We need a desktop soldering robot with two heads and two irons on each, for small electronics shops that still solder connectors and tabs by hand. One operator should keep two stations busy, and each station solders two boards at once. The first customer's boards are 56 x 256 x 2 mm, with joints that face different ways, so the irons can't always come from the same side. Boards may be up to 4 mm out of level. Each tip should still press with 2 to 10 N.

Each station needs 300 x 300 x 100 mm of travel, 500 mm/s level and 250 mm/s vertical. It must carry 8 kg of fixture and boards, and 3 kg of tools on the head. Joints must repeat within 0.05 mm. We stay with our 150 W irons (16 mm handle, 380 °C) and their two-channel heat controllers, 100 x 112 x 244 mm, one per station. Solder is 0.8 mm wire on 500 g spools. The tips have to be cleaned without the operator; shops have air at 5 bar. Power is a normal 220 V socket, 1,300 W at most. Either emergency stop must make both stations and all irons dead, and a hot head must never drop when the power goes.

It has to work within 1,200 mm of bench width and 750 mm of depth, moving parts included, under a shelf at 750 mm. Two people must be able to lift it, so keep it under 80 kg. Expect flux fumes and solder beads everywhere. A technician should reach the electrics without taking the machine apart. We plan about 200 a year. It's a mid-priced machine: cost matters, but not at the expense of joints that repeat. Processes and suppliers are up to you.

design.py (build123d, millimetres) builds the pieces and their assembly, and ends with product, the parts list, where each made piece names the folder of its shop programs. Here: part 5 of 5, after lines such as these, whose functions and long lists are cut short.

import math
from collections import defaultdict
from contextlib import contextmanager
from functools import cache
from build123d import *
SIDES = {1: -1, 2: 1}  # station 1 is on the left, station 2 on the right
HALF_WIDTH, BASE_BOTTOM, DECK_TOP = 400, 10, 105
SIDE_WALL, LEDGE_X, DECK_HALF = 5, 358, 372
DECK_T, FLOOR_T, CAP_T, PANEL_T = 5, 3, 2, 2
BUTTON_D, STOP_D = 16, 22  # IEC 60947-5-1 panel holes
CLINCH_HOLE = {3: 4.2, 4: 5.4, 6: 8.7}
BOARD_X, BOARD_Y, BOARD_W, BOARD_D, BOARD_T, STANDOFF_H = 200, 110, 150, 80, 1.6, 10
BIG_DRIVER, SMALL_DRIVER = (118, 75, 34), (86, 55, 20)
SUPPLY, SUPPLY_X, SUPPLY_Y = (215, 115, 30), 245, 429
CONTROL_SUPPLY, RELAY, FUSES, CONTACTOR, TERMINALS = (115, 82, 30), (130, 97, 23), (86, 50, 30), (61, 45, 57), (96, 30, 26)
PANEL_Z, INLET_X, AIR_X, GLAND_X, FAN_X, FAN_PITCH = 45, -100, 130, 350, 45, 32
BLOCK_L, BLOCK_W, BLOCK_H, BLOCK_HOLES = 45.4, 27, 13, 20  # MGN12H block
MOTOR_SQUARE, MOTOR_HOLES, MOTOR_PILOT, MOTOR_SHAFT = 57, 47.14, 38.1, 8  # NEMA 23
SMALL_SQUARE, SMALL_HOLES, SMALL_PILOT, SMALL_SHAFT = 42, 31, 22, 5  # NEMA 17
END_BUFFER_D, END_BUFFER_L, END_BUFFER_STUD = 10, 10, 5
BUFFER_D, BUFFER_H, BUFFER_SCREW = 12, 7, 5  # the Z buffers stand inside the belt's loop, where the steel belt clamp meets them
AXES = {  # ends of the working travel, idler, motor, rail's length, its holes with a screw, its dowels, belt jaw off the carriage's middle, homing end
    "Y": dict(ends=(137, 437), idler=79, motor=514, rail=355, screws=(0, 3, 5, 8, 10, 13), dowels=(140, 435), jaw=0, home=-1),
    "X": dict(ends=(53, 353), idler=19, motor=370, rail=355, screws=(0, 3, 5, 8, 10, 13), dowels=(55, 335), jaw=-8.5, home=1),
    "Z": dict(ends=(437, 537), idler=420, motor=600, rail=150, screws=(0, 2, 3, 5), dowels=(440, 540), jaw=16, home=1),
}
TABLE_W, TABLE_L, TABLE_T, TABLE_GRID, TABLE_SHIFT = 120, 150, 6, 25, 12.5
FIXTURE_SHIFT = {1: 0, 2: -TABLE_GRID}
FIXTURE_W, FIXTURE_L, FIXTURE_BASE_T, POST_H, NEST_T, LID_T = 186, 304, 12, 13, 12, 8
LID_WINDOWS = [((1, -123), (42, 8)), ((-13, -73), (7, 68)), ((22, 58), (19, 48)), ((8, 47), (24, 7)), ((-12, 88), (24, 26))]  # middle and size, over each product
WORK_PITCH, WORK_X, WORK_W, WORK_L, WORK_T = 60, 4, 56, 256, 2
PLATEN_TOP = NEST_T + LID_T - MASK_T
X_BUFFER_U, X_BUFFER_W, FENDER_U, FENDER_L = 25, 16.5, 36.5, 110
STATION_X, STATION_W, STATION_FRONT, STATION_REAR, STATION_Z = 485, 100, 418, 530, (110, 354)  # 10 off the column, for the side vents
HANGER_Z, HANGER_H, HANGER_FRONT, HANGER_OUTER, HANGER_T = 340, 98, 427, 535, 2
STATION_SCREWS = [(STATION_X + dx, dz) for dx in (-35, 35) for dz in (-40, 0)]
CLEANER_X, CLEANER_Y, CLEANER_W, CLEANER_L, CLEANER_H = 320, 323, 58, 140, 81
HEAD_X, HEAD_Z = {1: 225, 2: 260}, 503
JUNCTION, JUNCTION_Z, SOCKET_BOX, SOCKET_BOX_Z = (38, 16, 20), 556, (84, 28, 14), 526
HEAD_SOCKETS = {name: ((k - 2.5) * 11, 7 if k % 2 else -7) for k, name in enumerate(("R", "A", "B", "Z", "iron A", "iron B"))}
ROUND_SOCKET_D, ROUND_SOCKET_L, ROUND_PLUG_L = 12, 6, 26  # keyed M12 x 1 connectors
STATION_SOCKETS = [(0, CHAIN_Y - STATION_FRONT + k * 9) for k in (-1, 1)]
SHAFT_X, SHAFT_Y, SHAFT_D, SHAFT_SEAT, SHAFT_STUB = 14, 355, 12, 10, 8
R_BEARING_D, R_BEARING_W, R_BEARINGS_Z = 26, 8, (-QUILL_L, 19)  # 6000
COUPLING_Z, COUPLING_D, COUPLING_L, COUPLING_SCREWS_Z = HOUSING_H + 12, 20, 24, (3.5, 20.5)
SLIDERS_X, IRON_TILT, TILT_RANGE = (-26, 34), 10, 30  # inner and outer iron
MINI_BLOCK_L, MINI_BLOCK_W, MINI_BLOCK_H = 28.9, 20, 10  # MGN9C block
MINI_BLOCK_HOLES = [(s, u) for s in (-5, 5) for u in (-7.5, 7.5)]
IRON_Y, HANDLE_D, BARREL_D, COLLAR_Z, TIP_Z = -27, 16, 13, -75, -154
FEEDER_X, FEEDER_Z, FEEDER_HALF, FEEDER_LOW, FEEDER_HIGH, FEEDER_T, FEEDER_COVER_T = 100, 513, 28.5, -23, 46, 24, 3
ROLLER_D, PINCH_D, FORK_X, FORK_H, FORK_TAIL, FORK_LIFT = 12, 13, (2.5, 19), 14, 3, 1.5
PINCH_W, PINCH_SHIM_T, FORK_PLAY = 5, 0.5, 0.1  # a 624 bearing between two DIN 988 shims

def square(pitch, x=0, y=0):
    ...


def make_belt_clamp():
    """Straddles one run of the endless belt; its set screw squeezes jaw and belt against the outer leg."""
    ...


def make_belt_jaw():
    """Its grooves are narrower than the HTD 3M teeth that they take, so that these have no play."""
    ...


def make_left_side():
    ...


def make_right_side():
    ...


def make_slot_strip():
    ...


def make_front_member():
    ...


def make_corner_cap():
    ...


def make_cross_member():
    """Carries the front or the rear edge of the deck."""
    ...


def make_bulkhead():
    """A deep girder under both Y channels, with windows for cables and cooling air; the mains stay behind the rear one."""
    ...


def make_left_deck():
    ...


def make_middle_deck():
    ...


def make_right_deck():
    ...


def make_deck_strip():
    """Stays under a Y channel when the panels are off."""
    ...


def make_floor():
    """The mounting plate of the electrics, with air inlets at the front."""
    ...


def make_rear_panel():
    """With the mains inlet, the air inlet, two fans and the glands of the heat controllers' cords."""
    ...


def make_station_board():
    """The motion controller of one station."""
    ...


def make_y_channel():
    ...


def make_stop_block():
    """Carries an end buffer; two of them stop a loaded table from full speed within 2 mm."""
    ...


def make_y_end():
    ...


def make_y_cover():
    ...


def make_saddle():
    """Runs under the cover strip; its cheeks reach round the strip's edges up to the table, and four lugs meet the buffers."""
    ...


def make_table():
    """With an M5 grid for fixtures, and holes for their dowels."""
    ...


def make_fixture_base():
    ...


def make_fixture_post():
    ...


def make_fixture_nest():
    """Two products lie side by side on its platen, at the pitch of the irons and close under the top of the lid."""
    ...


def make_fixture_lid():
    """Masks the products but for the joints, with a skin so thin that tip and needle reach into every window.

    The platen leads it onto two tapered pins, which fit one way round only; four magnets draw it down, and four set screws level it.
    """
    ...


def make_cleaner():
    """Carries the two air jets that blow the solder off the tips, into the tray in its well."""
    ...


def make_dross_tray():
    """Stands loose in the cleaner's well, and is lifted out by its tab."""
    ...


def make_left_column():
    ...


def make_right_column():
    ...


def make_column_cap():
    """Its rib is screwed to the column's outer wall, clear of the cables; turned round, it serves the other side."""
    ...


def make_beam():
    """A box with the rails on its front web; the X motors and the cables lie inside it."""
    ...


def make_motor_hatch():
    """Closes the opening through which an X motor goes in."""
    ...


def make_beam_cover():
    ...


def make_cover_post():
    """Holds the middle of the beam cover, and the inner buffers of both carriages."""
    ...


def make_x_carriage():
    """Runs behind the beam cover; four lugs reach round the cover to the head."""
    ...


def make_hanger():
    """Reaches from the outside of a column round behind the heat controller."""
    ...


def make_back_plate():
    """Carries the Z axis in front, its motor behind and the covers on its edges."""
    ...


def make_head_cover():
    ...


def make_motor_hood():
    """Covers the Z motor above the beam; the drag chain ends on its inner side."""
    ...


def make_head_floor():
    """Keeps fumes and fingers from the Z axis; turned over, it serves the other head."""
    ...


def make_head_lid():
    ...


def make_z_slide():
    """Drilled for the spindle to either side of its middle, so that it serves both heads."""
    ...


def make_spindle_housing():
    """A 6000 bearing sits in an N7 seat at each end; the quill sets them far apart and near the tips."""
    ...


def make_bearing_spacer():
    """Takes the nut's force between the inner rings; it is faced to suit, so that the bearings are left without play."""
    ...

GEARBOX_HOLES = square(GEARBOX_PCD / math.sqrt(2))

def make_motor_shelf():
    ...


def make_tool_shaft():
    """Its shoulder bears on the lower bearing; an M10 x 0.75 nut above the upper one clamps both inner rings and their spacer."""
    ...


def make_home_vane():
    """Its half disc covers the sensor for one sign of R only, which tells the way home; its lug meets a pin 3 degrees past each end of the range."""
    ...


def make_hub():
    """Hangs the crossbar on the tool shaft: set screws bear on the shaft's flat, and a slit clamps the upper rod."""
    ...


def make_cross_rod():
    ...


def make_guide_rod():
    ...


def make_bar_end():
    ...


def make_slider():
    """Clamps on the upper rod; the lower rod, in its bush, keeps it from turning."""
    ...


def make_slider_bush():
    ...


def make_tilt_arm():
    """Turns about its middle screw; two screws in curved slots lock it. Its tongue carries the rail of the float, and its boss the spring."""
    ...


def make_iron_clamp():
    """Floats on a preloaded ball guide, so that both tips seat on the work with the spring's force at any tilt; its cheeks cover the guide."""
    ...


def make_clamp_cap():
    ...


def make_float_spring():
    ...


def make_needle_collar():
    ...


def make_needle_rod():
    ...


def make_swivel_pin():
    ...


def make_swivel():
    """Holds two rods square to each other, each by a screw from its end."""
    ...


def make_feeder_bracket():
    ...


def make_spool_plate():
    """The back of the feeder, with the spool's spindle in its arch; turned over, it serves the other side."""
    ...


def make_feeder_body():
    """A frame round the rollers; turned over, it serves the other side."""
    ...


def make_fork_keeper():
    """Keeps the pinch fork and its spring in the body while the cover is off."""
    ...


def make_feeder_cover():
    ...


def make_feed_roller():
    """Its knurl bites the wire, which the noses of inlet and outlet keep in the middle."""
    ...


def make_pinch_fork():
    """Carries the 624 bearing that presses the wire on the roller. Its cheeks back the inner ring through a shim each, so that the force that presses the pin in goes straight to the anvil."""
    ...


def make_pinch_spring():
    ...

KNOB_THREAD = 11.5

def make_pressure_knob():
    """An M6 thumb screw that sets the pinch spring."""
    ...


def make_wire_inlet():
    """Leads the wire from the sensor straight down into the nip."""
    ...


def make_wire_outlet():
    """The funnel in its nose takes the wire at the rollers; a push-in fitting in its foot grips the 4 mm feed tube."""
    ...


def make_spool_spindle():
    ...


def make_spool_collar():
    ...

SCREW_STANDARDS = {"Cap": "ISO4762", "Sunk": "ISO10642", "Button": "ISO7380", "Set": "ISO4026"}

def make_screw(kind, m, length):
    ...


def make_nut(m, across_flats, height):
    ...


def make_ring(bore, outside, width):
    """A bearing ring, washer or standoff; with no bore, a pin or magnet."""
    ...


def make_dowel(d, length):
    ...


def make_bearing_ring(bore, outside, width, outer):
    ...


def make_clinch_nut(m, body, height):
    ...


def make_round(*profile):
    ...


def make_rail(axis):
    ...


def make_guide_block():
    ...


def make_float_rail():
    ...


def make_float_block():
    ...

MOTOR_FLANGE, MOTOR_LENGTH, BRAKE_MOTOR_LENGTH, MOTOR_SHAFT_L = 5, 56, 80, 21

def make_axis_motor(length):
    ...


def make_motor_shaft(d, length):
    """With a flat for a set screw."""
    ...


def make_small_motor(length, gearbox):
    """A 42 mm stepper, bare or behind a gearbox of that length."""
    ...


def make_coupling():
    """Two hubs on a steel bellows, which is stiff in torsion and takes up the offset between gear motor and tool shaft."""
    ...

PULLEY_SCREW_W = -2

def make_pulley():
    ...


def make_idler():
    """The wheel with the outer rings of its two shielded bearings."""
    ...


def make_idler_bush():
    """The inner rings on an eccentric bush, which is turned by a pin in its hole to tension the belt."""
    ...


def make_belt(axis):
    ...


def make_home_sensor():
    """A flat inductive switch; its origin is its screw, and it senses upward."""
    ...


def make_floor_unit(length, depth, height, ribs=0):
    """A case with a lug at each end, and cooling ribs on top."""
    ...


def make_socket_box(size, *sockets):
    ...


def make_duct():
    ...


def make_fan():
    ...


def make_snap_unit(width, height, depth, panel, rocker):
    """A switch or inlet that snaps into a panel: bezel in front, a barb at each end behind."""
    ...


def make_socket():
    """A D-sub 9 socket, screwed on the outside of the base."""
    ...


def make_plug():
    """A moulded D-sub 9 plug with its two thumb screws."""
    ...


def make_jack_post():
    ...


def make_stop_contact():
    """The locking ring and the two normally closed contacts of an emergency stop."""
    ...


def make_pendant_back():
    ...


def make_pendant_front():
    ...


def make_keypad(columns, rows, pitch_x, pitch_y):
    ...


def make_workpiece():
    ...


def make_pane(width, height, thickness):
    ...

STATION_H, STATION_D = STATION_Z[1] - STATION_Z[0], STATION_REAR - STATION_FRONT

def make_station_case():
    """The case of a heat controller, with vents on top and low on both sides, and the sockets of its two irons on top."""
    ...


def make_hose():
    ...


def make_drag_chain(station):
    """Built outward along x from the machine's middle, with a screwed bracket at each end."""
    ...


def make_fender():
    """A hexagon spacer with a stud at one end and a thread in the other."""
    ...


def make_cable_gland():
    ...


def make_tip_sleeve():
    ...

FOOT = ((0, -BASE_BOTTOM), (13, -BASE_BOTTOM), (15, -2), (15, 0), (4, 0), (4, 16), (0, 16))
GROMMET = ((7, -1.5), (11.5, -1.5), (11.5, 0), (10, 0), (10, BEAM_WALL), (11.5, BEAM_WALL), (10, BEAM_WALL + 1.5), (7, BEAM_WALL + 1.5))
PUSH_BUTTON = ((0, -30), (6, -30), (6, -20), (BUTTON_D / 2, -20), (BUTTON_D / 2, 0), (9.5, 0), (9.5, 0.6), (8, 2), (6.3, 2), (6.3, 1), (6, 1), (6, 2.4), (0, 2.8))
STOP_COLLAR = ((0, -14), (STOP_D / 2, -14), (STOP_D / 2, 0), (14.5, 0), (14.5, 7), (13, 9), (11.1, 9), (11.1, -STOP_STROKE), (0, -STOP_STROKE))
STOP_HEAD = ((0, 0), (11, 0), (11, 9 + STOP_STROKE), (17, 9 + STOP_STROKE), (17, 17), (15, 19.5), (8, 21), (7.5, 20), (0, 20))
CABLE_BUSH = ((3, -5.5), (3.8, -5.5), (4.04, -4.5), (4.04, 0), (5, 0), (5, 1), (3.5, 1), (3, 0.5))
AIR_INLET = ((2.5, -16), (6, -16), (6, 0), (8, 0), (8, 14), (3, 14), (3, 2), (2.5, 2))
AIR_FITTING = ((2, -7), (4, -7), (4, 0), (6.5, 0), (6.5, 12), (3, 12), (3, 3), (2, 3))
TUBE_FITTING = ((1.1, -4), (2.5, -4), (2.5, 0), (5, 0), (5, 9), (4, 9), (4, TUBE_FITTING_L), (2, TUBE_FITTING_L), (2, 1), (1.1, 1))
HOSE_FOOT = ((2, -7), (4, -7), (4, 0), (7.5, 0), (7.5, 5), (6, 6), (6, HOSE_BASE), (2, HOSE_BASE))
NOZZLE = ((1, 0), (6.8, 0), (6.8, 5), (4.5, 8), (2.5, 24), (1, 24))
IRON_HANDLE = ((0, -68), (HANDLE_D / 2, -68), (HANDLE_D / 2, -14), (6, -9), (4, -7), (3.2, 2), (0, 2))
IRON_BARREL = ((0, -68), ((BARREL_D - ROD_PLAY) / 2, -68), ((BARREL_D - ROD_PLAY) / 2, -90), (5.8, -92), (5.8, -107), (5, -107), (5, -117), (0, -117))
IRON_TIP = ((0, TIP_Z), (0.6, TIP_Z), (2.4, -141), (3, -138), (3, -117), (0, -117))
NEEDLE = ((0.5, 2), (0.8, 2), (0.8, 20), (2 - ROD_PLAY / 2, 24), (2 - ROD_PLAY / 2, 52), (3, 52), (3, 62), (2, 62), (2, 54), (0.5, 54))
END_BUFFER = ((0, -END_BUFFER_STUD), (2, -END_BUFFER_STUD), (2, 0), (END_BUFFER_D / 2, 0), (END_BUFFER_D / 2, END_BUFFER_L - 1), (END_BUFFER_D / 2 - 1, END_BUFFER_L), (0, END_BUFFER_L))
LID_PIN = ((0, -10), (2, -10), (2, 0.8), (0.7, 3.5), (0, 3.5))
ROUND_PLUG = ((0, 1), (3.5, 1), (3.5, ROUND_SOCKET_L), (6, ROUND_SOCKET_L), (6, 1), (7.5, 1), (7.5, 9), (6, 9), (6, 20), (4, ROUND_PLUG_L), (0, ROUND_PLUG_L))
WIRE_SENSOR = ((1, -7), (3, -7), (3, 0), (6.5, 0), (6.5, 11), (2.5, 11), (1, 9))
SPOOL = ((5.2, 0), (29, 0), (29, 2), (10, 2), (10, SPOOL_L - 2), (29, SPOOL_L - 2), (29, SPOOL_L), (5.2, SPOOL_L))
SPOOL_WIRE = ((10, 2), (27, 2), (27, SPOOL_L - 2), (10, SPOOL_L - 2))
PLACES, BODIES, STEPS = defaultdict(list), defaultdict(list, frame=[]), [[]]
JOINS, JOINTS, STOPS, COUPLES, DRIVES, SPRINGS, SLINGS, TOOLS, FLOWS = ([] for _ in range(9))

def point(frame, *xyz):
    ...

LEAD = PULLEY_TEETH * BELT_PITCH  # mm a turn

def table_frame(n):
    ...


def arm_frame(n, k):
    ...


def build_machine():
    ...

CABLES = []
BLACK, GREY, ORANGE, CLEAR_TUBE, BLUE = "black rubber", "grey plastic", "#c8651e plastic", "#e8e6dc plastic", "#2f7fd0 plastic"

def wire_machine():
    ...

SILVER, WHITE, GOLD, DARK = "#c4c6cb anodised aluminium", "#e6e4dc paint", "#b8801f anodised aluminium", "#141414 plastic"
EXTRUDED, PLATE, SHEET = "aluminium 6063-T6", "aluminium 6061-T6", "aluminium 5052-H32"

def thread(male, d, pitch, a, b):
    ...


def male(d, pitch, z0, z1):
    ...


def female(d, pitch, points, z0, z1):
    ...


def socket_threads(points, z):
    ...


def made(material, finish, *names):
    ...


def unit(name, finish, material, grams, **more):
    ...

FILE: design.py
def pieces():
    long_guide, short_guide = "linear guide MGN12H, rail 355 long", "linear guide MGN12H, rail 150 long"
    float_guide = "linear ball guide MGN9C, lightly preloaded, rail 35 long"
    axis_motor, brake_motor = "stepper motor NEMA 23, 1.2 N m, 3 A", "stepper motor NEMA 23, 1.2 N m, 3 A, with 24 V power-off brake"
    gear_motor, feed_motor = "stepper motor NEMA 17, 0.16 N m, 1 A, with size 8 strain wave gearbox 30:1", "stepper motor NEMA 17, 0.28 N m, 1 A"
    idler, stop_head = "idler pulley HTD 3M, 20 teeth, on two shielded bearings and an eccentric bush", "emergency stop mushroom button 22 mm, latching, twist to release"
    hose, iron = "jointed air hose 1/4 with nozzle", "soldering iron 150 W with thermocouple"
    station, pendant = "two-channel soldering heat controller 220 V 300 W with fuse and over-temperature cut-out", "teach pendant with display, keys and lead"
    spool, block_threads, origin = "spool of solder wire 0.8 mm, 500 g, with 10 mm core bushes", female(3, 0.5, square(BLOCK_HOLES), BLOCK_H, BLOCK_H - 4), [(0, 0)]
    station_threads = [thread(False, 4, 0.7, *((x - STATION_X, STATION_D - depth, HANGER_Z + dz - STATION_Z[0]) for depth in (0, 8))) for x, dz in STATION_SCREWS]
    listed = {
        **made(EXTRUDED, SILVER, "Left side member", "Right side member", "Front member", "Y channel", "Left column", "Right column", "Beam", "Beam cover"),
        **made(PLATE, SILVER, "Cross member", "Bulkhead", "Left deck", "Middle deck", "Right deck", "Deck strip", "Y end", "Stop block", "Saddle", "Table", "Belt jaw", "Column cap", "Cover post", "X carriage", "Back plate", "Z slide",
               "Spindle housing", "Motor shelf", "Spool plate", "Feeder body", "Feeder cover", "Pinch fork", "Fixture post", "Needle collar", "Swivel"),
        **made(SHEET, SILVER, "Y cover", "Motor hatch", "Head floor"),
        **made("galvanised steel DX51D", "zinc steel", "Floor", "Rear panel"),
        **made(SHEET, WHITE, "Head cover", "Motor hood"),
        **made(PLATE, WHITE, "Head lid"),
        **made("steel DC01", "#d8d8d6 paint", "Hanger"),
        **made("steel DC01", "blackened steel", "Dross tray"),
        **made("steel C45", "blackened steel", "Belt clamp", "Home vane", "Bearing spacer"),
        **made("stainless steel 304", "stainless steel", "Corner cap", "Feeder bracket", "Fork keeper"),
        **made("alloy steel 42CrMo4", "chrome", "Tool shaft"),
        **made("stainless steel 303", "stainless steel", "Cross rod", "Guide rod", "Needle rod", "Swivel pin", "Pressure knob", "Spool spindle", "Spool collar", "Feed roller"),
        **made(PLATE, GOLD, "Hub", "Bar end", "Slider", "Tilt arm", "Iron clamp", "Clamp cap"),
        **made(PLATE, "#101010 anodised aluminium", "Cleaner"),
        **made("brass C360", "nickel", "Slider bush", "Wire inlet", "Wire outlet"),
        **made("phenolic laminate", DARK, "Fixture base", "Fixture nest", "Fixture lid"),
        **made("spring steel", "steel", "Float spring", "Pinch spring"),
        **made("PVC", "#1f78d8 plastic", "Slot strip"),
        **made("FR4", "green plastic", "Station board"),
        "Standoff": {"bought": f"STANDOFF M3x{STANDOFF_H}"}, **{f"Clinch nut M{m}": {"bought": f"CLINCH M{m}"} for m in CLINCH_HOLE},
        "Earth stud": {"bought": "STUD M4x12"}, "Earth nut": {"bought": "ISO4032 M4"}, "Knob nut": {"bought": "ISO4035 M6"},
        "Spindle nut": {"bought": "ISO4035 M10x0.75"}, "Gland nut": {"bought": "ISO4035 M12x1.5"}, "Cable gland": {"bought": "GLAND M12"},
        "Lid pin": unit("locating pin 4 mm with tapered nose", "steel", "steel", 1.2), "Pinch pin": {"bought": "ISO2338 4x16"}, "Lid magnet": {"bought": "MAGNET 6x8"},
        "Earth tag": {"bought": "ISO7089 M4"},
        **{f"Spindle bearing {ring} ring": {"bought": "BEARING 6000"} for ring in ("inner", "outer")},
        **{f"Pinch bearing {ring} ring": {"bought": "BEARING 624"} for ring in ("inner", "outer")},
        "Pinch shim": unit(f"shim washer DIN 988 4 x 8 x {PINCH_SHIM_T}", "steel", "steel", 0.15),
        "Toothed washer": unit("toothed lock washer DIN 6798 A 4.3", "zinc steel", "steel", 0.15), "Cable bush": unit("nylon cable bush for an 8 mm hole", "black plastic", "nylon", 0.15),
        "Coupling": unit("bellows coupling 20 x 24, bores 8, 2 N m", "aluminium", "aluminium", 14,
                         threads=[thread(False, 3, 0.5, (-COUPLING_D / 2, 0, z), (-SHAFT_STUB / 2, 0, z)) for z in COUPLING_SCREWS_Z]),
        "End buffer": unit("polyurethane stop bumper 10 x 10, Shore 90 A, with M4 stud", "black rubber", "rubber", 2, threads=male(4, 0.7, 0, -END_BUFFER_STUD)),
        "Fender": unit(f"hexagon spacer M4 x {FENDER_L}, male and female", "blackened steel", "steel", 36, threads=male(4, 0.7, 0, -8) + female(4, 0.7, origin, FENDER_L, FENDER_L - 8)),
        "Float rail": unit(float_guide, "steel", "steel", 13), "Float block": unit(float_guide, "steel", "steel", 16, threads=female(3, 0.5, MINI_BLOCK_HOLES, MINI_BLOCK_H, MINI_BLOCK_H - 3.5)),
        "Foot": unit("rubber foot 30 x 10 with M8 x 16 stud", "black rubber", "rubber", 21, threads=male(8, 1.25, 0, 16)), "Foot nut": {"bought": "ISO4032 M8"},
        "Buffer": unit(f"polyurethane stop bumper {BUFFER_D} x {BUFFER_H}, Shore 90 A, on a steel bush", "black rubber", "rubber", 1), "Grommet": unit("rubber grommet for a 20 mm hole in 3 mm wall", "black rubber", "rubber", 2),
        "Long rail": unit(long_guide, "steel", "steel", 228), "Long rail block": unit(long_guide, "steel", "steel", 54, threads=block_threads),
        "Short rail": unit(short_guide, "steel", "steel", 98), "Short rail block": unit(short_guide, "steel", "steel", 54, threads=block_threads),
        "Axis motor": unit(axis_motor, "black paint", "steel", 685), "Axis motor shaft": unit(axis_motor, "steel", "steel", 15),
        "Brake motor": unit(brake_motor, "black paint", "steel", 1035), "Brake motor shaft": unit(brake_motor, "steel", "steel", 15),
        "Gear motor": unit(gear_motor, "black paint", "steel", 335, threads=female(3, 0.5, GEARBOX_HOLES, 0, -5.5)), "Gear motor shaft": unit(gear_motor, "steel", "steel", 15),
        "Feed motor": unit(feed_motor, "black paint", "steel", 214, threads=female(3, 0.5, square(SMALL_HOLES), 0, -5.5)), "Feed motor shaft": unit(feed_motor, "steel", "steel", 6),
        "Pulley": unit("timing pulley HTD 3M, 20 teeth, bore 8", "aluminium", "aluminium", 10, threads=[thread(False, 3, 0.5, (0, 8, PULLEY_SCREW_W), (0, 4, PULLEY_SCREW_W))]),
        "Idler": unit(idler, "aluminium", "aluminium", 7), "Idler bush": unit(idler, "steel", "steel", 9),
        **{f"{axis} belt": unit(f"endless timing belt HTD 3M x 9, {2 * (a['motor'] - a['idler']) + LEAD} long", "black rubber", "rubber", round((a["motor"] - a["idler"]) * 0.05)) for axis, a in AXES.items()},
        "Home sensor": unit("inductive proximity sensor 24 V NPN", "#d08a20 plastic", "plastic", 4),
        "Wire sensor": unit("ring sensor for solder wire 24 V NPN", "white plastic", "plastic", 4, threads=male(6, 1, 0, -7)),
        "Axis driver": unit("stepper driver 24 V 4.2 A", "black paint", "aluminium", 230), "Small driver": unit("stepper driver 24 V 2.2 A", "black paint", "aluminium", 100),
        "Power supply": unit("power supply 220 V to 24 V 250 W with inrush limiter and DC OK contact", "aluminium", "aluminium", 760),
        "Control supply": unit("power supply 220 V to 24 V 50 W", "aluminium", "aluminium", 230), "Fuse block": unit("fuse block 24 V with five 1 A fuses", "black plastic", "plastic", 70),
        "Stop relay": unit("two-channel safety relay 24 V with monitored reset, instant and 0.3 s delayed contacts", "#d8c030 plastic", "plastic", 210),
        "Contactor": unit("mini contactor 250 V 16 A, 24 V coil, with mirror contact", "grey plastic", "plastic", 180),
        "Socket box": unit("connector box with six keyed round sockets M12, 5 A", "black plastic", "plastic", 55, threads=socket_threads(HEAD_SOCKETS.values(), SOCKET_BOX[2])),
        "Round plug": unit("keyed round cable plug M12, 5 A", "nickel", "zinc", 10, threads=female(ROUND_SOCKET_D, 1, origin, 1, ROUND_SOCKET_L)),
        "Terminal block": unit("mains terminal block 250 V 16 A with cover", "grey plastic", "plastic", 60), "Junction block": unit("sensor junction terminal block 24 V", "green plastic", "plastic", 12, threads=socket_threads(origin, JUNCTION[2])),
        "Air valve": unit("solenoid air valve 24 V 4.8 W on a base with a through port and two outlets", "grey plastic", "aluminium", 120), "Cable duct": unit("slotted wiring duct 36 x 36", "grey plastic", "PVC", 140),
        "Fan": unit("fan 40 x 10, 24 V 1.5 W", "black plastic", "plastic", 15, threads=female(3, 0.5, square(FAN_PITCH), 0, 10)),
        "Mains inlet": unit("IEC C14 mains inlet 250 V with 10 A fuse, switch and filter", "black plastic", "plastic", 70),
        "Rocker switch": unit("rocker switch 28 x 11, for panels to 6 mm", "black plastic", "plastic", 8),
        "Pendant socket": unit("D-sub 9 socket", "steel", "steel", 8), "Jack post": unit("D-sub jack post with M3 stud", "nickel", "brass", 1, threads=male(3, 0.5, 0, -5)),
        "Lead plug": unit("moulded D-sub 9 plug", ORANGE, "plastic", 18),
        "Push button": unit("metal push button switch 16 mm, two poles", "chrome", "stainless steel", 14, threads=male(16, 1, 0, -20)),
        "Button nut": unit("panel nut M16 x 1", "nickel", "brass", 3, threads=female(16, 1, origin, 0, 3)),
        "Stop collar": unit(stop_head, "#e88a1c plastic", "plastic", 14, threads=male(22, 1, 0, -14)), "Stop mushroom": unit(stop_head, "#c0202c plastic", "plastic", 10),
        "Stop contact": unit("emergency stop switch block, two poles normally closed, with locking ring", "black plastic", "plastic", 25, threads=female(22, 1, origin, 0, -12)),
        "Air inlet": unit("bulkhead push-in fitting 6 mm, M12", "nickel", "brass", 18, threads=male(12, 1.5, 0, -16)),
        "Air fitting": unit("push-in fitting 6 mm, M8", "nickel", "brass", 8, threads=male(8, 1.25, 0, -7)),
        "Tube fitting": unit("push-in fitting 4 mm, M5", "nickel", "brass", 4, threads=male(5, 0.8, 0, -4)),
        "Hose foot": unit(hose, "#e06a30 plastic", "acetal", 2, threads=male(8, 1.25, 0, -7)), "Air hose": unit(hose, "#1c1c9c plastic", "acetal", 14), "Air nozzle": unit(hose, "#e06a30 plastic", "acetal", 2),
        "Left drag chain": unit("drag chain 10 x 27, R46, left", "black plastic", "nylon", 95, flexible=True),
        "Right drag chain": unit("drag chain 10 x 27, R46, right", "black plastic", "nylon", 95, flexible=True),
        "Iron handle": unit(iron, "black plastic", "PPS", 28), "Iron barrel": unit(iron, "stainless steel", "stainless steel", 26, threads=male(10, 0.75, -107, -117)), "Iron tip": unit(iron, "blackened steel", "copper", 6),
        "Tip sleeve": unit("sleeve nut of the soldering tip", "stainless steel", "stainless steel", 11, threads=female(10, 0.75, origin, -108, -118)),
        "Wire needle": unit("solder feed needle 1.0 with tube socket", "stainless steel", "stainless steel", 4),
        "Spool": unit(spool, "#c8b020 plastic", "plastic", 25), "Solder wire": unit(spool, "tin", "tin", 500),
        "Workpiece": unit("board to be soldered", "#d8d8d0 plastic", "FR4", 50, prop=True),
        "Heat controller": unit(station, WHITE, "steel", 2100, threads=station_threads + socket_threads(STATION_SOCKETS, STATION_H)), "Controller front": unit(station, "#080808 plastic", "plastic", 30),
        "Controller display": unit(station, "#2c4640 plastic", "glass", 5), "Controller key": unit(station, "#d8c030 plastic", "plastic", 1), "Controller switch": unit(station, "#b01420 plastic", "plastic", 4),
        "Pendant back": unit(pendant, "#c87850 plastic", "plastic", 110), "Pendant front": unit(pendant, "#2c2c32 plastic", "plastic", 210), "Pendant display": unit(pendant, "#55543c plastic", "glass", 10),
        "Pendant plug": unit(pendant, ORANGE, "plastic", 18),
        **{f"{keys} keys": unit(pendant, f"{colour} plastic", "silicone", 2) for keys, colour in
           (("Number", "#c8d0e0"), ("Menu", "#c8d0e0"), ("Edit", "#3c78c0"), ("Run", "#3c78c0"), ("Jog", "#48484c"))},
    }
    listed["Pressure knob"]["threads"] = male(6, 1, 2, KNOB_THREAD)
    listed["Feeder body"]["threads"] = [thread(False, 6, 1, (FEEDER_HALF, 0, 0), (FEEDER_HALF - 5, 0, 0))]
    for name in PLACES:
        if " screw M" in name:
            kind, _, size = name.split()
            listed[name] = {"bought": f"{SCREW_STANDARDS[kind]} {size}", "finish": "stainless steel" if kind in ("Button", "Sunk") or name == f"Set screw M4x{LID_T}" else "blackened steel"}
        elif name.startswith("Dowel"):
            listed[name] = {"bought": f"ISO2338 {name.split()[1]}"}
    return listed


TIP_IN_WINDOW, PRESS = (1.2, 0.5), 1  # a tip stands outward and rearward of a window's middle, clear of its needle; it floats up so far on the work
FEED_TURN = 90  # 9 mm of wire a joint
FEEDS, FLOATS = ([f"{kind} {n}{iron}" for n in SIDES for iron in "AB"] for kind in ("feed", "float"))


def both(**moves):
    """The same move of both stations; R counts outward."""
    return {f"{axis}{n}": round(value * (s if axis == "R" else 1), 2) for axis, value in moves.items() for n, s in SIDES.items()}


def tip_of(n):
    return Vector(point(arm_frame(n, 1), 0, IRON_Y, TIP_Z))


def over(lid_window):
    """Brings a window of each product under its iron."""
    (x, y), move = lid_window[0], {}
    for n, s in SIDES.items():
        way = Vector(point(table_frame(n), FIXTURE_SHIFT[n] + WORK_PITCH / 2 + x + s * TIP_IN_WINDOW[0], y + TIP_IN_WINDOW[1], 0)) - tip_of(n)
        move |= {f"X{n}": round(s * way.X, 2), f"Y{n}": round(-way.Y, 2)}
    return move


def show():
    work = table_frame(1).position.Z + TABLE_T + FIXTURE_BASE_T + POST_H + PLATEN_TOP + 0.15 - tip_of(1).Z
    moves = []
    for k, lid_window in enumerate((*LID_WINDOWS[:2], LID_WINDOWS[-1]), 1):
        moves += [(over(lid_window), 0.6), (both(Z=work - PRESS) | dict.fromkeys(FLOATS, PRESS / math.cos(math.radians(IRON_TILT))), 0.2),
                  (dict.fromkeys(FEEDS, FEED_TURN * k) | {"spool": round(FEED_TURN * k * ROLLER_D / 2 / SPOOL_WIRE[1][0], 1)}, 0.4), (both(Z=0) | dict.fromkeys(FLOATS, 0), 0.2)]
    cleaner = {f"X{n}": round(CLEANER_X - SHAFT_X - HEAD_X[n] - SHAFT_Y + tip_of(n).Y, 2) for n in SIDES}
    moves += [(both(R=90), 0.6), (cleaner, 0.3), (both(Z=DECK_TOP + CLEANER_H - 6 - tip_of(1).Z), 0.3), (both(Z=0), 0.3),
              (over(LID_WINDOWS[-1]), 0.3), (both(R=0), 0.6), (both(X=0, Y=0), 0.4)]
    return [{"move": move, "seconds": seconds} for move, seconds in moves]


def copies(piece, shape):
    return [place * shape for place in PLACES[piece]]


if __name__ == "__main__":
    build_machine()
    wire_machine()
    assembly = Compound(children=[
        *copies("Floor", make_floor()),  # Floor
        *copies("Standoff", make_ring(3, CLINCH_HOLE[3], STANDOFF_H)),  # Standoff
        *copies("Earth stud", make_ring(0, 4, 12)),  # Earth stud
        *copies("Toothed washer", make_ring(4.3, 8, 0.5)),  # Toothed washer
        *copies("Earth tag", make_ring(4.3, 9, 0.8)),  # Earth tag
        *copies("Earth nut", make_nut(4, 7, 3.2)),  # Earth nut
        *copies("Clinch nut M4", make_clinch_nut(4, 7.9, 2)),  # Clinch nut M4
        *copies("Left side member", make_left_side()),  # Left side member
        *copies("Clinch nut M6", make_clinch_nut(6, 11, 4)),  # Clinch nut M6
        *copies("Right side member", make_right_side()),  # Right side member
        *copies("Foot", make_round(*FOOT)),  # Foot
        *copies("Foot nut", make_nut(8, 13, 6.8)),  # Foot nut
        *copies("Axis driver", make_floor_unit(*BIG_DRIVER, ribs=9)),  # Axis driver
        *copies("Small driver", make_floor_unit(*SMALL_DRIVER, ribs=6)),  # Small driver
        *copies("Power supply", make_floor_unit(SUPPLY[0] + 16, *SUPPLY[1:], ribs=10)),  # Power supply
        *copies("Air valve", make_floor_unit(60, 24, 45)),  # Air valve
        *copies("Stop relay", make_floor_unit(*RELAY)),  # Stop relay
        *copies("Contactor", make_floor_unit(*CONTACTOR)),  # Contactor
        *copies("Control supply", make_floor_unit(*CONTROL_SUPPLY, ribs=7)),  # Control supply
        *copies("Fuse block", make_floor_unit(*FUSES)),  # Fuse block
        *copies("Terminal block", make_floor_unit(*TERMINALS)),  # Terminal block
        *copies("Cable duct", make_duct()),  # Cable duct
        *copies("Station board", make_station_board()),  # Station board
        *copies("Cross member", make_cross_member()),  # Cross member
        *copies("Bulkhead", make_bulkhead()),  # Bulkhead
        *copies("Slot strip", make_slot_strip()),  # Slot strip
        *copies("Rocker switch", make_snap_unit(27.8, 10.8, 24, SIDE_WALL, True)),  # Rocker switch
        *copies("Pendant socket", make_socket()),  # Pendant socket
        *copies("Jack post", make_jack_post()),  # Jack post
        *copies("Lead plug", make_plug()),  # Lead plug
        *copies("Front member", make_front_member()),  # Front member
        *copies("Push button", make_round(*PUSH_BUTTON)),  # Push button
        *copies("Button nut", make_nut(BUTTON_D, 19, 3)),  # Button nut
        *copies("Stop collar", make_round(*STOP_COLLAR)),  # Stop collar
        *copies("Stop mushroom", make_round(*STOP_HEAD)),  # Stop mushroom
        *copies("Stop contact", make_stop_contact()),  # Stop contact
        *copies("Corner cap", make_corner_cap()),  # Corner cap
        *copies("Rear panel", make_rear_panel()),  # Rear panel
        *copies("Mains inlet", make_snap_unit(47.3, 27.8, 35, PANEL_T, False)),  # Mains inlet
        *copies("Fan", make_fan()),  # Fan
        *copies("Cable gland", make_cable_gland()),  # Cable gland
        *copies("Cable bush", make_round(*CABLE_BUSH)),  # Cable bush
        *copies("Air inlet", make_round(*AIR_INLET)),  # Air inlet
        *copies("Gland nut", make_nut(12, 18, 6)),  # Gland nut
        *copies("Left deck", make_left_deck()),  # Left deck
        *copies("Cleaner", make_cleaner()),  # Cleaner
        *copies("Dross tray", make_dross_tray()),  # Dross tray
        *copies("Air fitting", make_round(*AIR_FITTING)),  # Air fitting
        *copies("Hose foot", make_round(*HOSE_FOOT)),  # Hose foot
        *copies("Air hose", make_hose()),  # Air hose
        *copies("Air nozzle", make_round(*NOZZLE)),  # Air nozzle
        *copies("Deck strip", make_deck_strip()),  # Deck strip
        *copies("Y channel", make_y_channel()),  # Y channel

        *copies("Axis motor", make_axis_motor(MOTOR_LENGTH)),  # Axis motor
        *copies("Axis motor shaft", make_motor_shaft(MOTOR_SHAFT, MOTOR_SHAFT_L)),  # Axis motor shaft
        *copies("Pulley", make_pulley()),  # Pulley
        *copies("Y end", make_y_end()),  # Y end
        *copies("Stop block", make_stop_block()),  # Stop block
        *copies("End buffer", make_round(*END_BUFFER)),  # End buffer
        *copies("Long rail", make_rail("Y")),  # Long rail
        *copies("Long rail block", make_guide_block()),  # Long rail block
        *copies("Buffer", make_ring(BUFFER_SCREW + 0.2, BUFFER_D, BUFFER_H)),  # Buffer
        *copies("Home sensor", make_home_sensor()),  # Home sensor
        *copies("Idler bush", make_idler_bush()),  # Idler bush
        *copies("Idler", make_idler()),  # Idler
        *copies("Y belt", make_belt("Y")),  # Y belt
        *copies("Saddle", make_saddle()),  # Saddle
        *copies("Belt clamp", make_belt_clamp()),  # Belt clamp
        *copies("Belt jaw", make_belt_jaw()),  # Belt jaw
        *copies("Y cover", make_y_cover()),  # Y cover
        *copies("Table", make_table()),  # Table
        *copies("Fixture base", make_fixture_base()),  # Fixture base
        *copies("Fixture post", make_fixture_post()),  # Fixture post
        *copies("Fixture nest", make_fixture_nest()),  # Fixture nest
        *copies("Lid pin", make_round(*LID_PIN)),  # Lid pin
        *copies("Workpiece", make_workpiece()),  # Workpiece
        *copies("Fixture lid", make_fixture_lid()),  # Fixture lid
        *copies("Lid magnet", make_ring(0, 6, 8)),  # Lid magnet
        *copies("Right deck", make_right_deck()),  # Right deck
        *copies("Beam", make_beam()),  # Beam
        *copies("Grommet", make_round(*GROMMET)),  # Grommet
        *copies("Motor hatch", make_motor_hatch()),  # Motor hatch
        *copies("Left column", make_left_column()),  # Left column
        *copies("Column cap", make_column_cap()),  # Column cap
        *copies("Right column", make_right_column()),  # Right column
        *copies("X belt", make_belt("X")),  # X belt
        *copies("X carriage", make_x_carriage()),  # X carriage
        *copies("Fender", make_fender()),  # Fender
        *copies("Cover post", make_cover_post()),  # Cover post
        *copies("Beam cover", make_beam_cover()),  # Beam cover
        *copies("Back plate", make_back_plate()),  # Back plate
        *copies("Brake motor", make_axis_motor(BRAKE_MOTOR_LENGTH)),  # Brake motor
        *copies("Brake motor shaft", make_motor_shaft(MOTOR_SHAFT, MOTOR_SHAFT_L)),  # Brake motor shaft
        *copies("Junction block", make_socket_box(JUNCTION, (0, 0))),  # Junction block
        *copies("Socket box", make_socket_box(SOCKET_BOX, *HEAD_SOCKETS.values())),  # Socket box
        *copies("Round plug", make_round(*ROUND_PLUG)),  # Round plug
        *copies("Short rail", make_rail("Z")),  # Short rail
        *copies("Short rail block", make_guide_block()),  # Short rail block
        *copies("Z belt", make_belt("Z")),  # Z belt
        *copies("Z slide", make_z_slide()),  # Z slide
        *copies("Spindle housing", make_spindle_housing()),  # Spindle housing
        *copies("Spindle bearing outer ring", make_bearing_ring(SHAFT_SEAT, R_BEARING_D, R_BEARING_W, True)),  # Spindle bearing outer ring
        *copies("Spindle bearing inner ring", make_bearing_ring(SHAFT_SEAT, R_BEARING_D, R_BEARING_W, False)),  # Spindle bearing inner ring
        *copies("Bearing spacer", make_bearing_spacer()),  # Bearing spacer
        *copies("Tool shaft", make_tool_shaft()),  # Tool shaft
        *copies("Spindle nut", make_nut(SHAFT_SEAT, 16, 5)),  # Spindle nut
        *copies("Home vane", make_home_vane()),  # Home vane
        *copies("Coupling", make_coupling()),  # Coupling
        *copies("Motor shelf", make_motor_shelf()),  # Motor shelf
        *copies("Gear motor", make_small_motor(25, 28)),  # Gear motor
        *copies("Gear motor shaft", make_motor_shaft(SHAFT_STUB - 0.02, 22)),  # Gear motor shaft
        *copies("Head floor", make_head_floor()),  # Head floor
        *copies("Head lid", make_head_lid()),  # Head lid
        *copies("Motor hood", make_motor_hood()),  # Motor hood
        *copies("Clinch nut M3", make_clinch_nut(3, 6.3, 1.5)),  # Clinch nut M3
        *copies("Head cover", make_head_cover()),  # Head cover
        *copies("Left drag chain", make_drag_chain(1)),  # Left drag chain
        *copies("Right drag chain", make_drag_chain(2)),  # Right drag chain
        *copies("Spool plate", make_spool_plate()),  # Spool plate
        *copies("Feed motor", make_small_motor(33, 0)),  # Feed motor
        *copies("Feed motor shaft", make_motor_shaft(SMALL_SHAFT - 0.02, 20)),  # Feed motor shaft
        *copies("Feed roller", make_feed_roller()),  # Feed roller
        *copies("Feeder body", make_feeder_body()),  # Feeder body
        *copies("Wire inlet", make_wire_inlet()),  # Wire inlet
        *copies("Wire outlet", make_wire_outlet()),  # Wire outlet
        *copies("Tube fitting", make_round(*TUBE_FITTING)),  # Tube fitting
        *copies("Wire sensor", make_round(*WIRE_SENSOR)),  # Wire sensor
        *copies("Pinch fork", make_pinch_fork()),  # Pinch fork
        *copies("Fork keeper", make_fork_keeper()),  # Fork keeper
        *copies("Pinch bearing outer ring", make_bearing_ring(4, PINCH_D, PINCH_W, True)),  # Pinch bearing outer ring
        *copies("Pinch bearing inner ring", make_bearing_ring(4, PINCH_D, PINCH_W, False)),  # Pinch bearing inner ring
        *copies("Pinch shim", make_ring(4.1, 8, PINCH_SHIM_T)),  # Pinch shim
        *copies("Pinch pin", make_dowel(4, 16)),  # Pinch pin
        *copies("Pinch spring", make_pinch_spring()),  # Pinch spring
        *copies("Pressure knob", make_pressure_knob()),  # Pressure knob
        *copies("Knob nut", make_nut(6, 10, 3)),  # Knob nut
        *copies("Feeder cover", make_feeder_cover()),  # Feeder cover
        *copies("Spool spindle", make_spool_spindle()),  # Spool spindle
        *copies("Spool collar", make_spool_collar()),  # Spool collar
        *copies("Feeder bracket", make_feeder_bracket()),  # Feeder bracket
        *copies("Hub", make_hub()),  # Hub
        *copies("Cross rod", make_cross_rod()),  # Cross rod
        *copies("Guide rod", make_guide_rod()),  # Guide rod
        *copies("Slider", make_slider()),  # Slider
        *copies("Slider bush", make_slider_bush()),  # Slider bush
        *copies("Tilt arm", make_tilt_arm()),  # Tilt arm
        *copies("Float rail", make_float_rail()),  # Float rail
        *copies("Float block", make_float_block()),  # Float block
        *copies("Float spring", make_float_spring()),  # Float spring
        *copies("Iron clamp", make_iron_clamp()),  # Iron clamp
        *copies("Iron handle", make_round(*IRON_HANDLE)),  # Iron handle
        *copies("Iron barrel", make_round(*IRON_BARREL)),  # Iron barrel
        *copies("Iron tip", make_round(*IRON_TIP)),  # Iron tip
        *copies("Clamp cap", make_clamp_cap()),  # Clamp cap
        *copies("Needle collar", make_needle_collar()),  # Needle collar
        *copies("Tip sleeve", make_tip_sleeve()),  # Tip sleeve
        *copies("Needle rod", make_needle_rod()),  # Needle rod
        *copies("Swivel pin", make_swivel_pin()),  # Swivel pin
        *copies("Swivel", make_swivel()),  # Swivel
        *copies("Wire needle", make_round(*NEEDLE)),  # Wire needle
        *copies("Bar end", make_bar_end()),  # Bar end
        *copies("Spool", make_round(*SPOOL)),  # Spool
        *copies("Solder wire", make_round(*SPOOL_WIRE)),  # Solder wire
        *copies("Hanger", make_hanger()),  # Hanger
        *copies("Heat controller", make_station_case()),  # Heat controller
        *copies("Controller front", make_pane(STATION_W - 6, STATION_H - 6, 1)),  # Controller front
        *copies("Controller display", make_pane(50, 28, 0.6)),  # Controller display
        *copies("Controller key", make_ring(0, 9, 2)),  # Controller key
        *copies("Controller switch", make_pane(15, 19, 4)),  # Controller switch
        *copies("Pendant back", make_pendant_back()),  # Pendant back
        *copies("Pendant front", make_pendant_front()),  # Pendant front
        *copies("Pendant display", make_pane(58, 42, 0.5)),  # Pendant display
        *copies("Number keys", make_keypad(3, 4, 12.5, 10.5)),  # Number keys
        *copies("Edit keys", make_keypad(1, 4, 0, 10.5)),  # Edit keys
        *copies("Jog keys", make_keypad(3, 3, 12.5, 11)),  # Jog keys
        *copies("Run keys", make_keypad(1, 2, 0, 11)),  # Run keys
        *copies("Menu keys", make_keypad(3, 1, 20, 0)),  # Menu keys
        *copies("Pendant plug", make_plug()),  # Pendant plug
        *copies("Middle deck", make_middle_deck()),  # Middle deck
        *copies("Dowel 3x8", make_dowel(3, 8)),  # Dowel 3x8
        *copies("Dowel 4x10", make_dowel(4, 10)),  # Dowel 4x10
        *copies("Dowel 5x20", make_dowel(5, 20)),  # Dowel 5x20
        *copies("Dowel 6x40", make_dowel(6, 40)),  # Dowel 6x40
        *copies("Button screw M3x8", make_screw("Button", 3, 8)),  # Button screw M3x8
        *copies("Button screw M3x10", make_screw("Button", 3, 10)),  # Button screw M3x10
        *copies("Button screw M3x16", make_screw("Button", 3, 16)),  # Button screw M3x16
        *copies("Button screw M4x6", make_screw("Button", 4, 6)),  # Button screw M4x6
        *copies("Button screw M4x8", make_screw("Button", 4, 8)),  # Button screw M4x8
        *copies("Button screw M4x10", make_screw("Button", 4, 10)),  # Button screw M4x10
        *copies("Button screw M4x12", make_screw("Button", 4, 12)),  # Button screw M4x12
        *copies("Button screw M4x30", make_screw("Button", 4, 30)),  # Button screw M4x30
        *copies("Cap screw M3x5", make_screw("Cap", 3, 5)),  # Cap screw M3x5
        *copies("Cap screw M3x6", make_screw("Cap", 3, 6)),  # Cap screw M3x6
        *copies("Cap screw M3x8", make_screw("Cap", 3, 8)),  # Cap screw M3x8
        *copies("Cap screw M3x10", make_screw("Cap", 3, 10)),  # Cap screw M3x10
        *copies("Cap screw M3x14", make_screw("Cap", 3, 14)),  # Cap screw M3x14
        *copies("Cap screw M4x5", make_screw("Cap", 4, 5)),  # Cap screw M4x5
        *copies("Cap screw M4x10", make_screw("Cap", 4, 10)),  # Cap screw M4x10
        *copies("Cap screw M4x14", make_screw("Cap", 4, 14)),  # Cap screw M4x14
        *copies("Cap screw M4x16", make_screw("Cap", 4, 16)),  # Cap screw M4x16
        *copies("Cap screw M5x12", make_screw("Cap", 5, 12)),  # Cap screw M5x12
        *copies("Cap screw M5x14", make_screw("Cap", 5, 14)),  # Cap screw M5x14
        *copies("Cap screw M5x16", make_screw("Cap", 5, 16)),  # Cap screw M5x16
        *copies("Cap screw M5x30", make_screw("Cap", 5, 30)),  # Cap screw M5x30
        *copies("Cap screw M6x14", make_screw("Cap", 6, 14)),  # Cap screw M6x14
        *copies("Set screw M3x3", make_screw("Set", 3, 3)),  # Set screw M3x3
        *copies("Set screw M3x4", make_screw("Set", 3, 4)),  # Set screw M3x4
        *copies("Set screw M3x6", make_screw("Set", 3, 6)),  # Set screw M3x6
        *copies("Set screw M3x10", make_screw("Set", 3, 10)),  # Set screw M3x10
        *copies("Set screw M4x4", make_screw("Set", 4, 4)),  # Set screw M4x4
        *copies("Set screw M4x8", make_screw("Set", 4, 8)),  # Set screw M4x8
        *copies("Set screw M5x6", make_screw("Set", 5, 6)),  # Set screw M5x6
        *copies("Sunk screw M3x8", make_screw("Sunk", 3, 8)),  # Sunk screw M3x8
        *copies("Sunk screw M3x12", make_screw("Sunk", 3, 12)),  # Sunk screw M3x12
        *copies("Sunk screw M4x12", make_screw("Sunk", 4, 12)),  # Sunk screw M4x12
        *copies("Sunk screw M4x16", make_screw("Sunk", 4, 16)),  # Sunk screw M4x16
        *copies("Sunk screw M4x20", make_screw("Sunk", 4, 20)),  # Sunk screw M4x20
    ])
    product = {
        "name": "Desktop two-head soldering robot with twin irons",
        "yearly": 200,
        "pieces": pieces(),
        "bodies": dict(BODIES),
        "joins": JOINS,
        "joints": JOINTS,
        "stops": STOPS,
        "couples": COUPLES,
        "drives": DRIVES,
        "tools": TOOLS,
        "springs": SPRINGS,
        "slings": SLINGS,
        "cables": CABLES,
        "order": STEPS[0],
        "show": show(),
        "carries": [{"on": [f"Table-{n}"], "newtons": 80} for n in SIDES],
        "spec": {"grams": 68000, "volts": 220, "watts": 1300, "flows": FLOWS, "hot": {f"Iron tip-{k}": 380 for k in range(1, 5)}},
    }
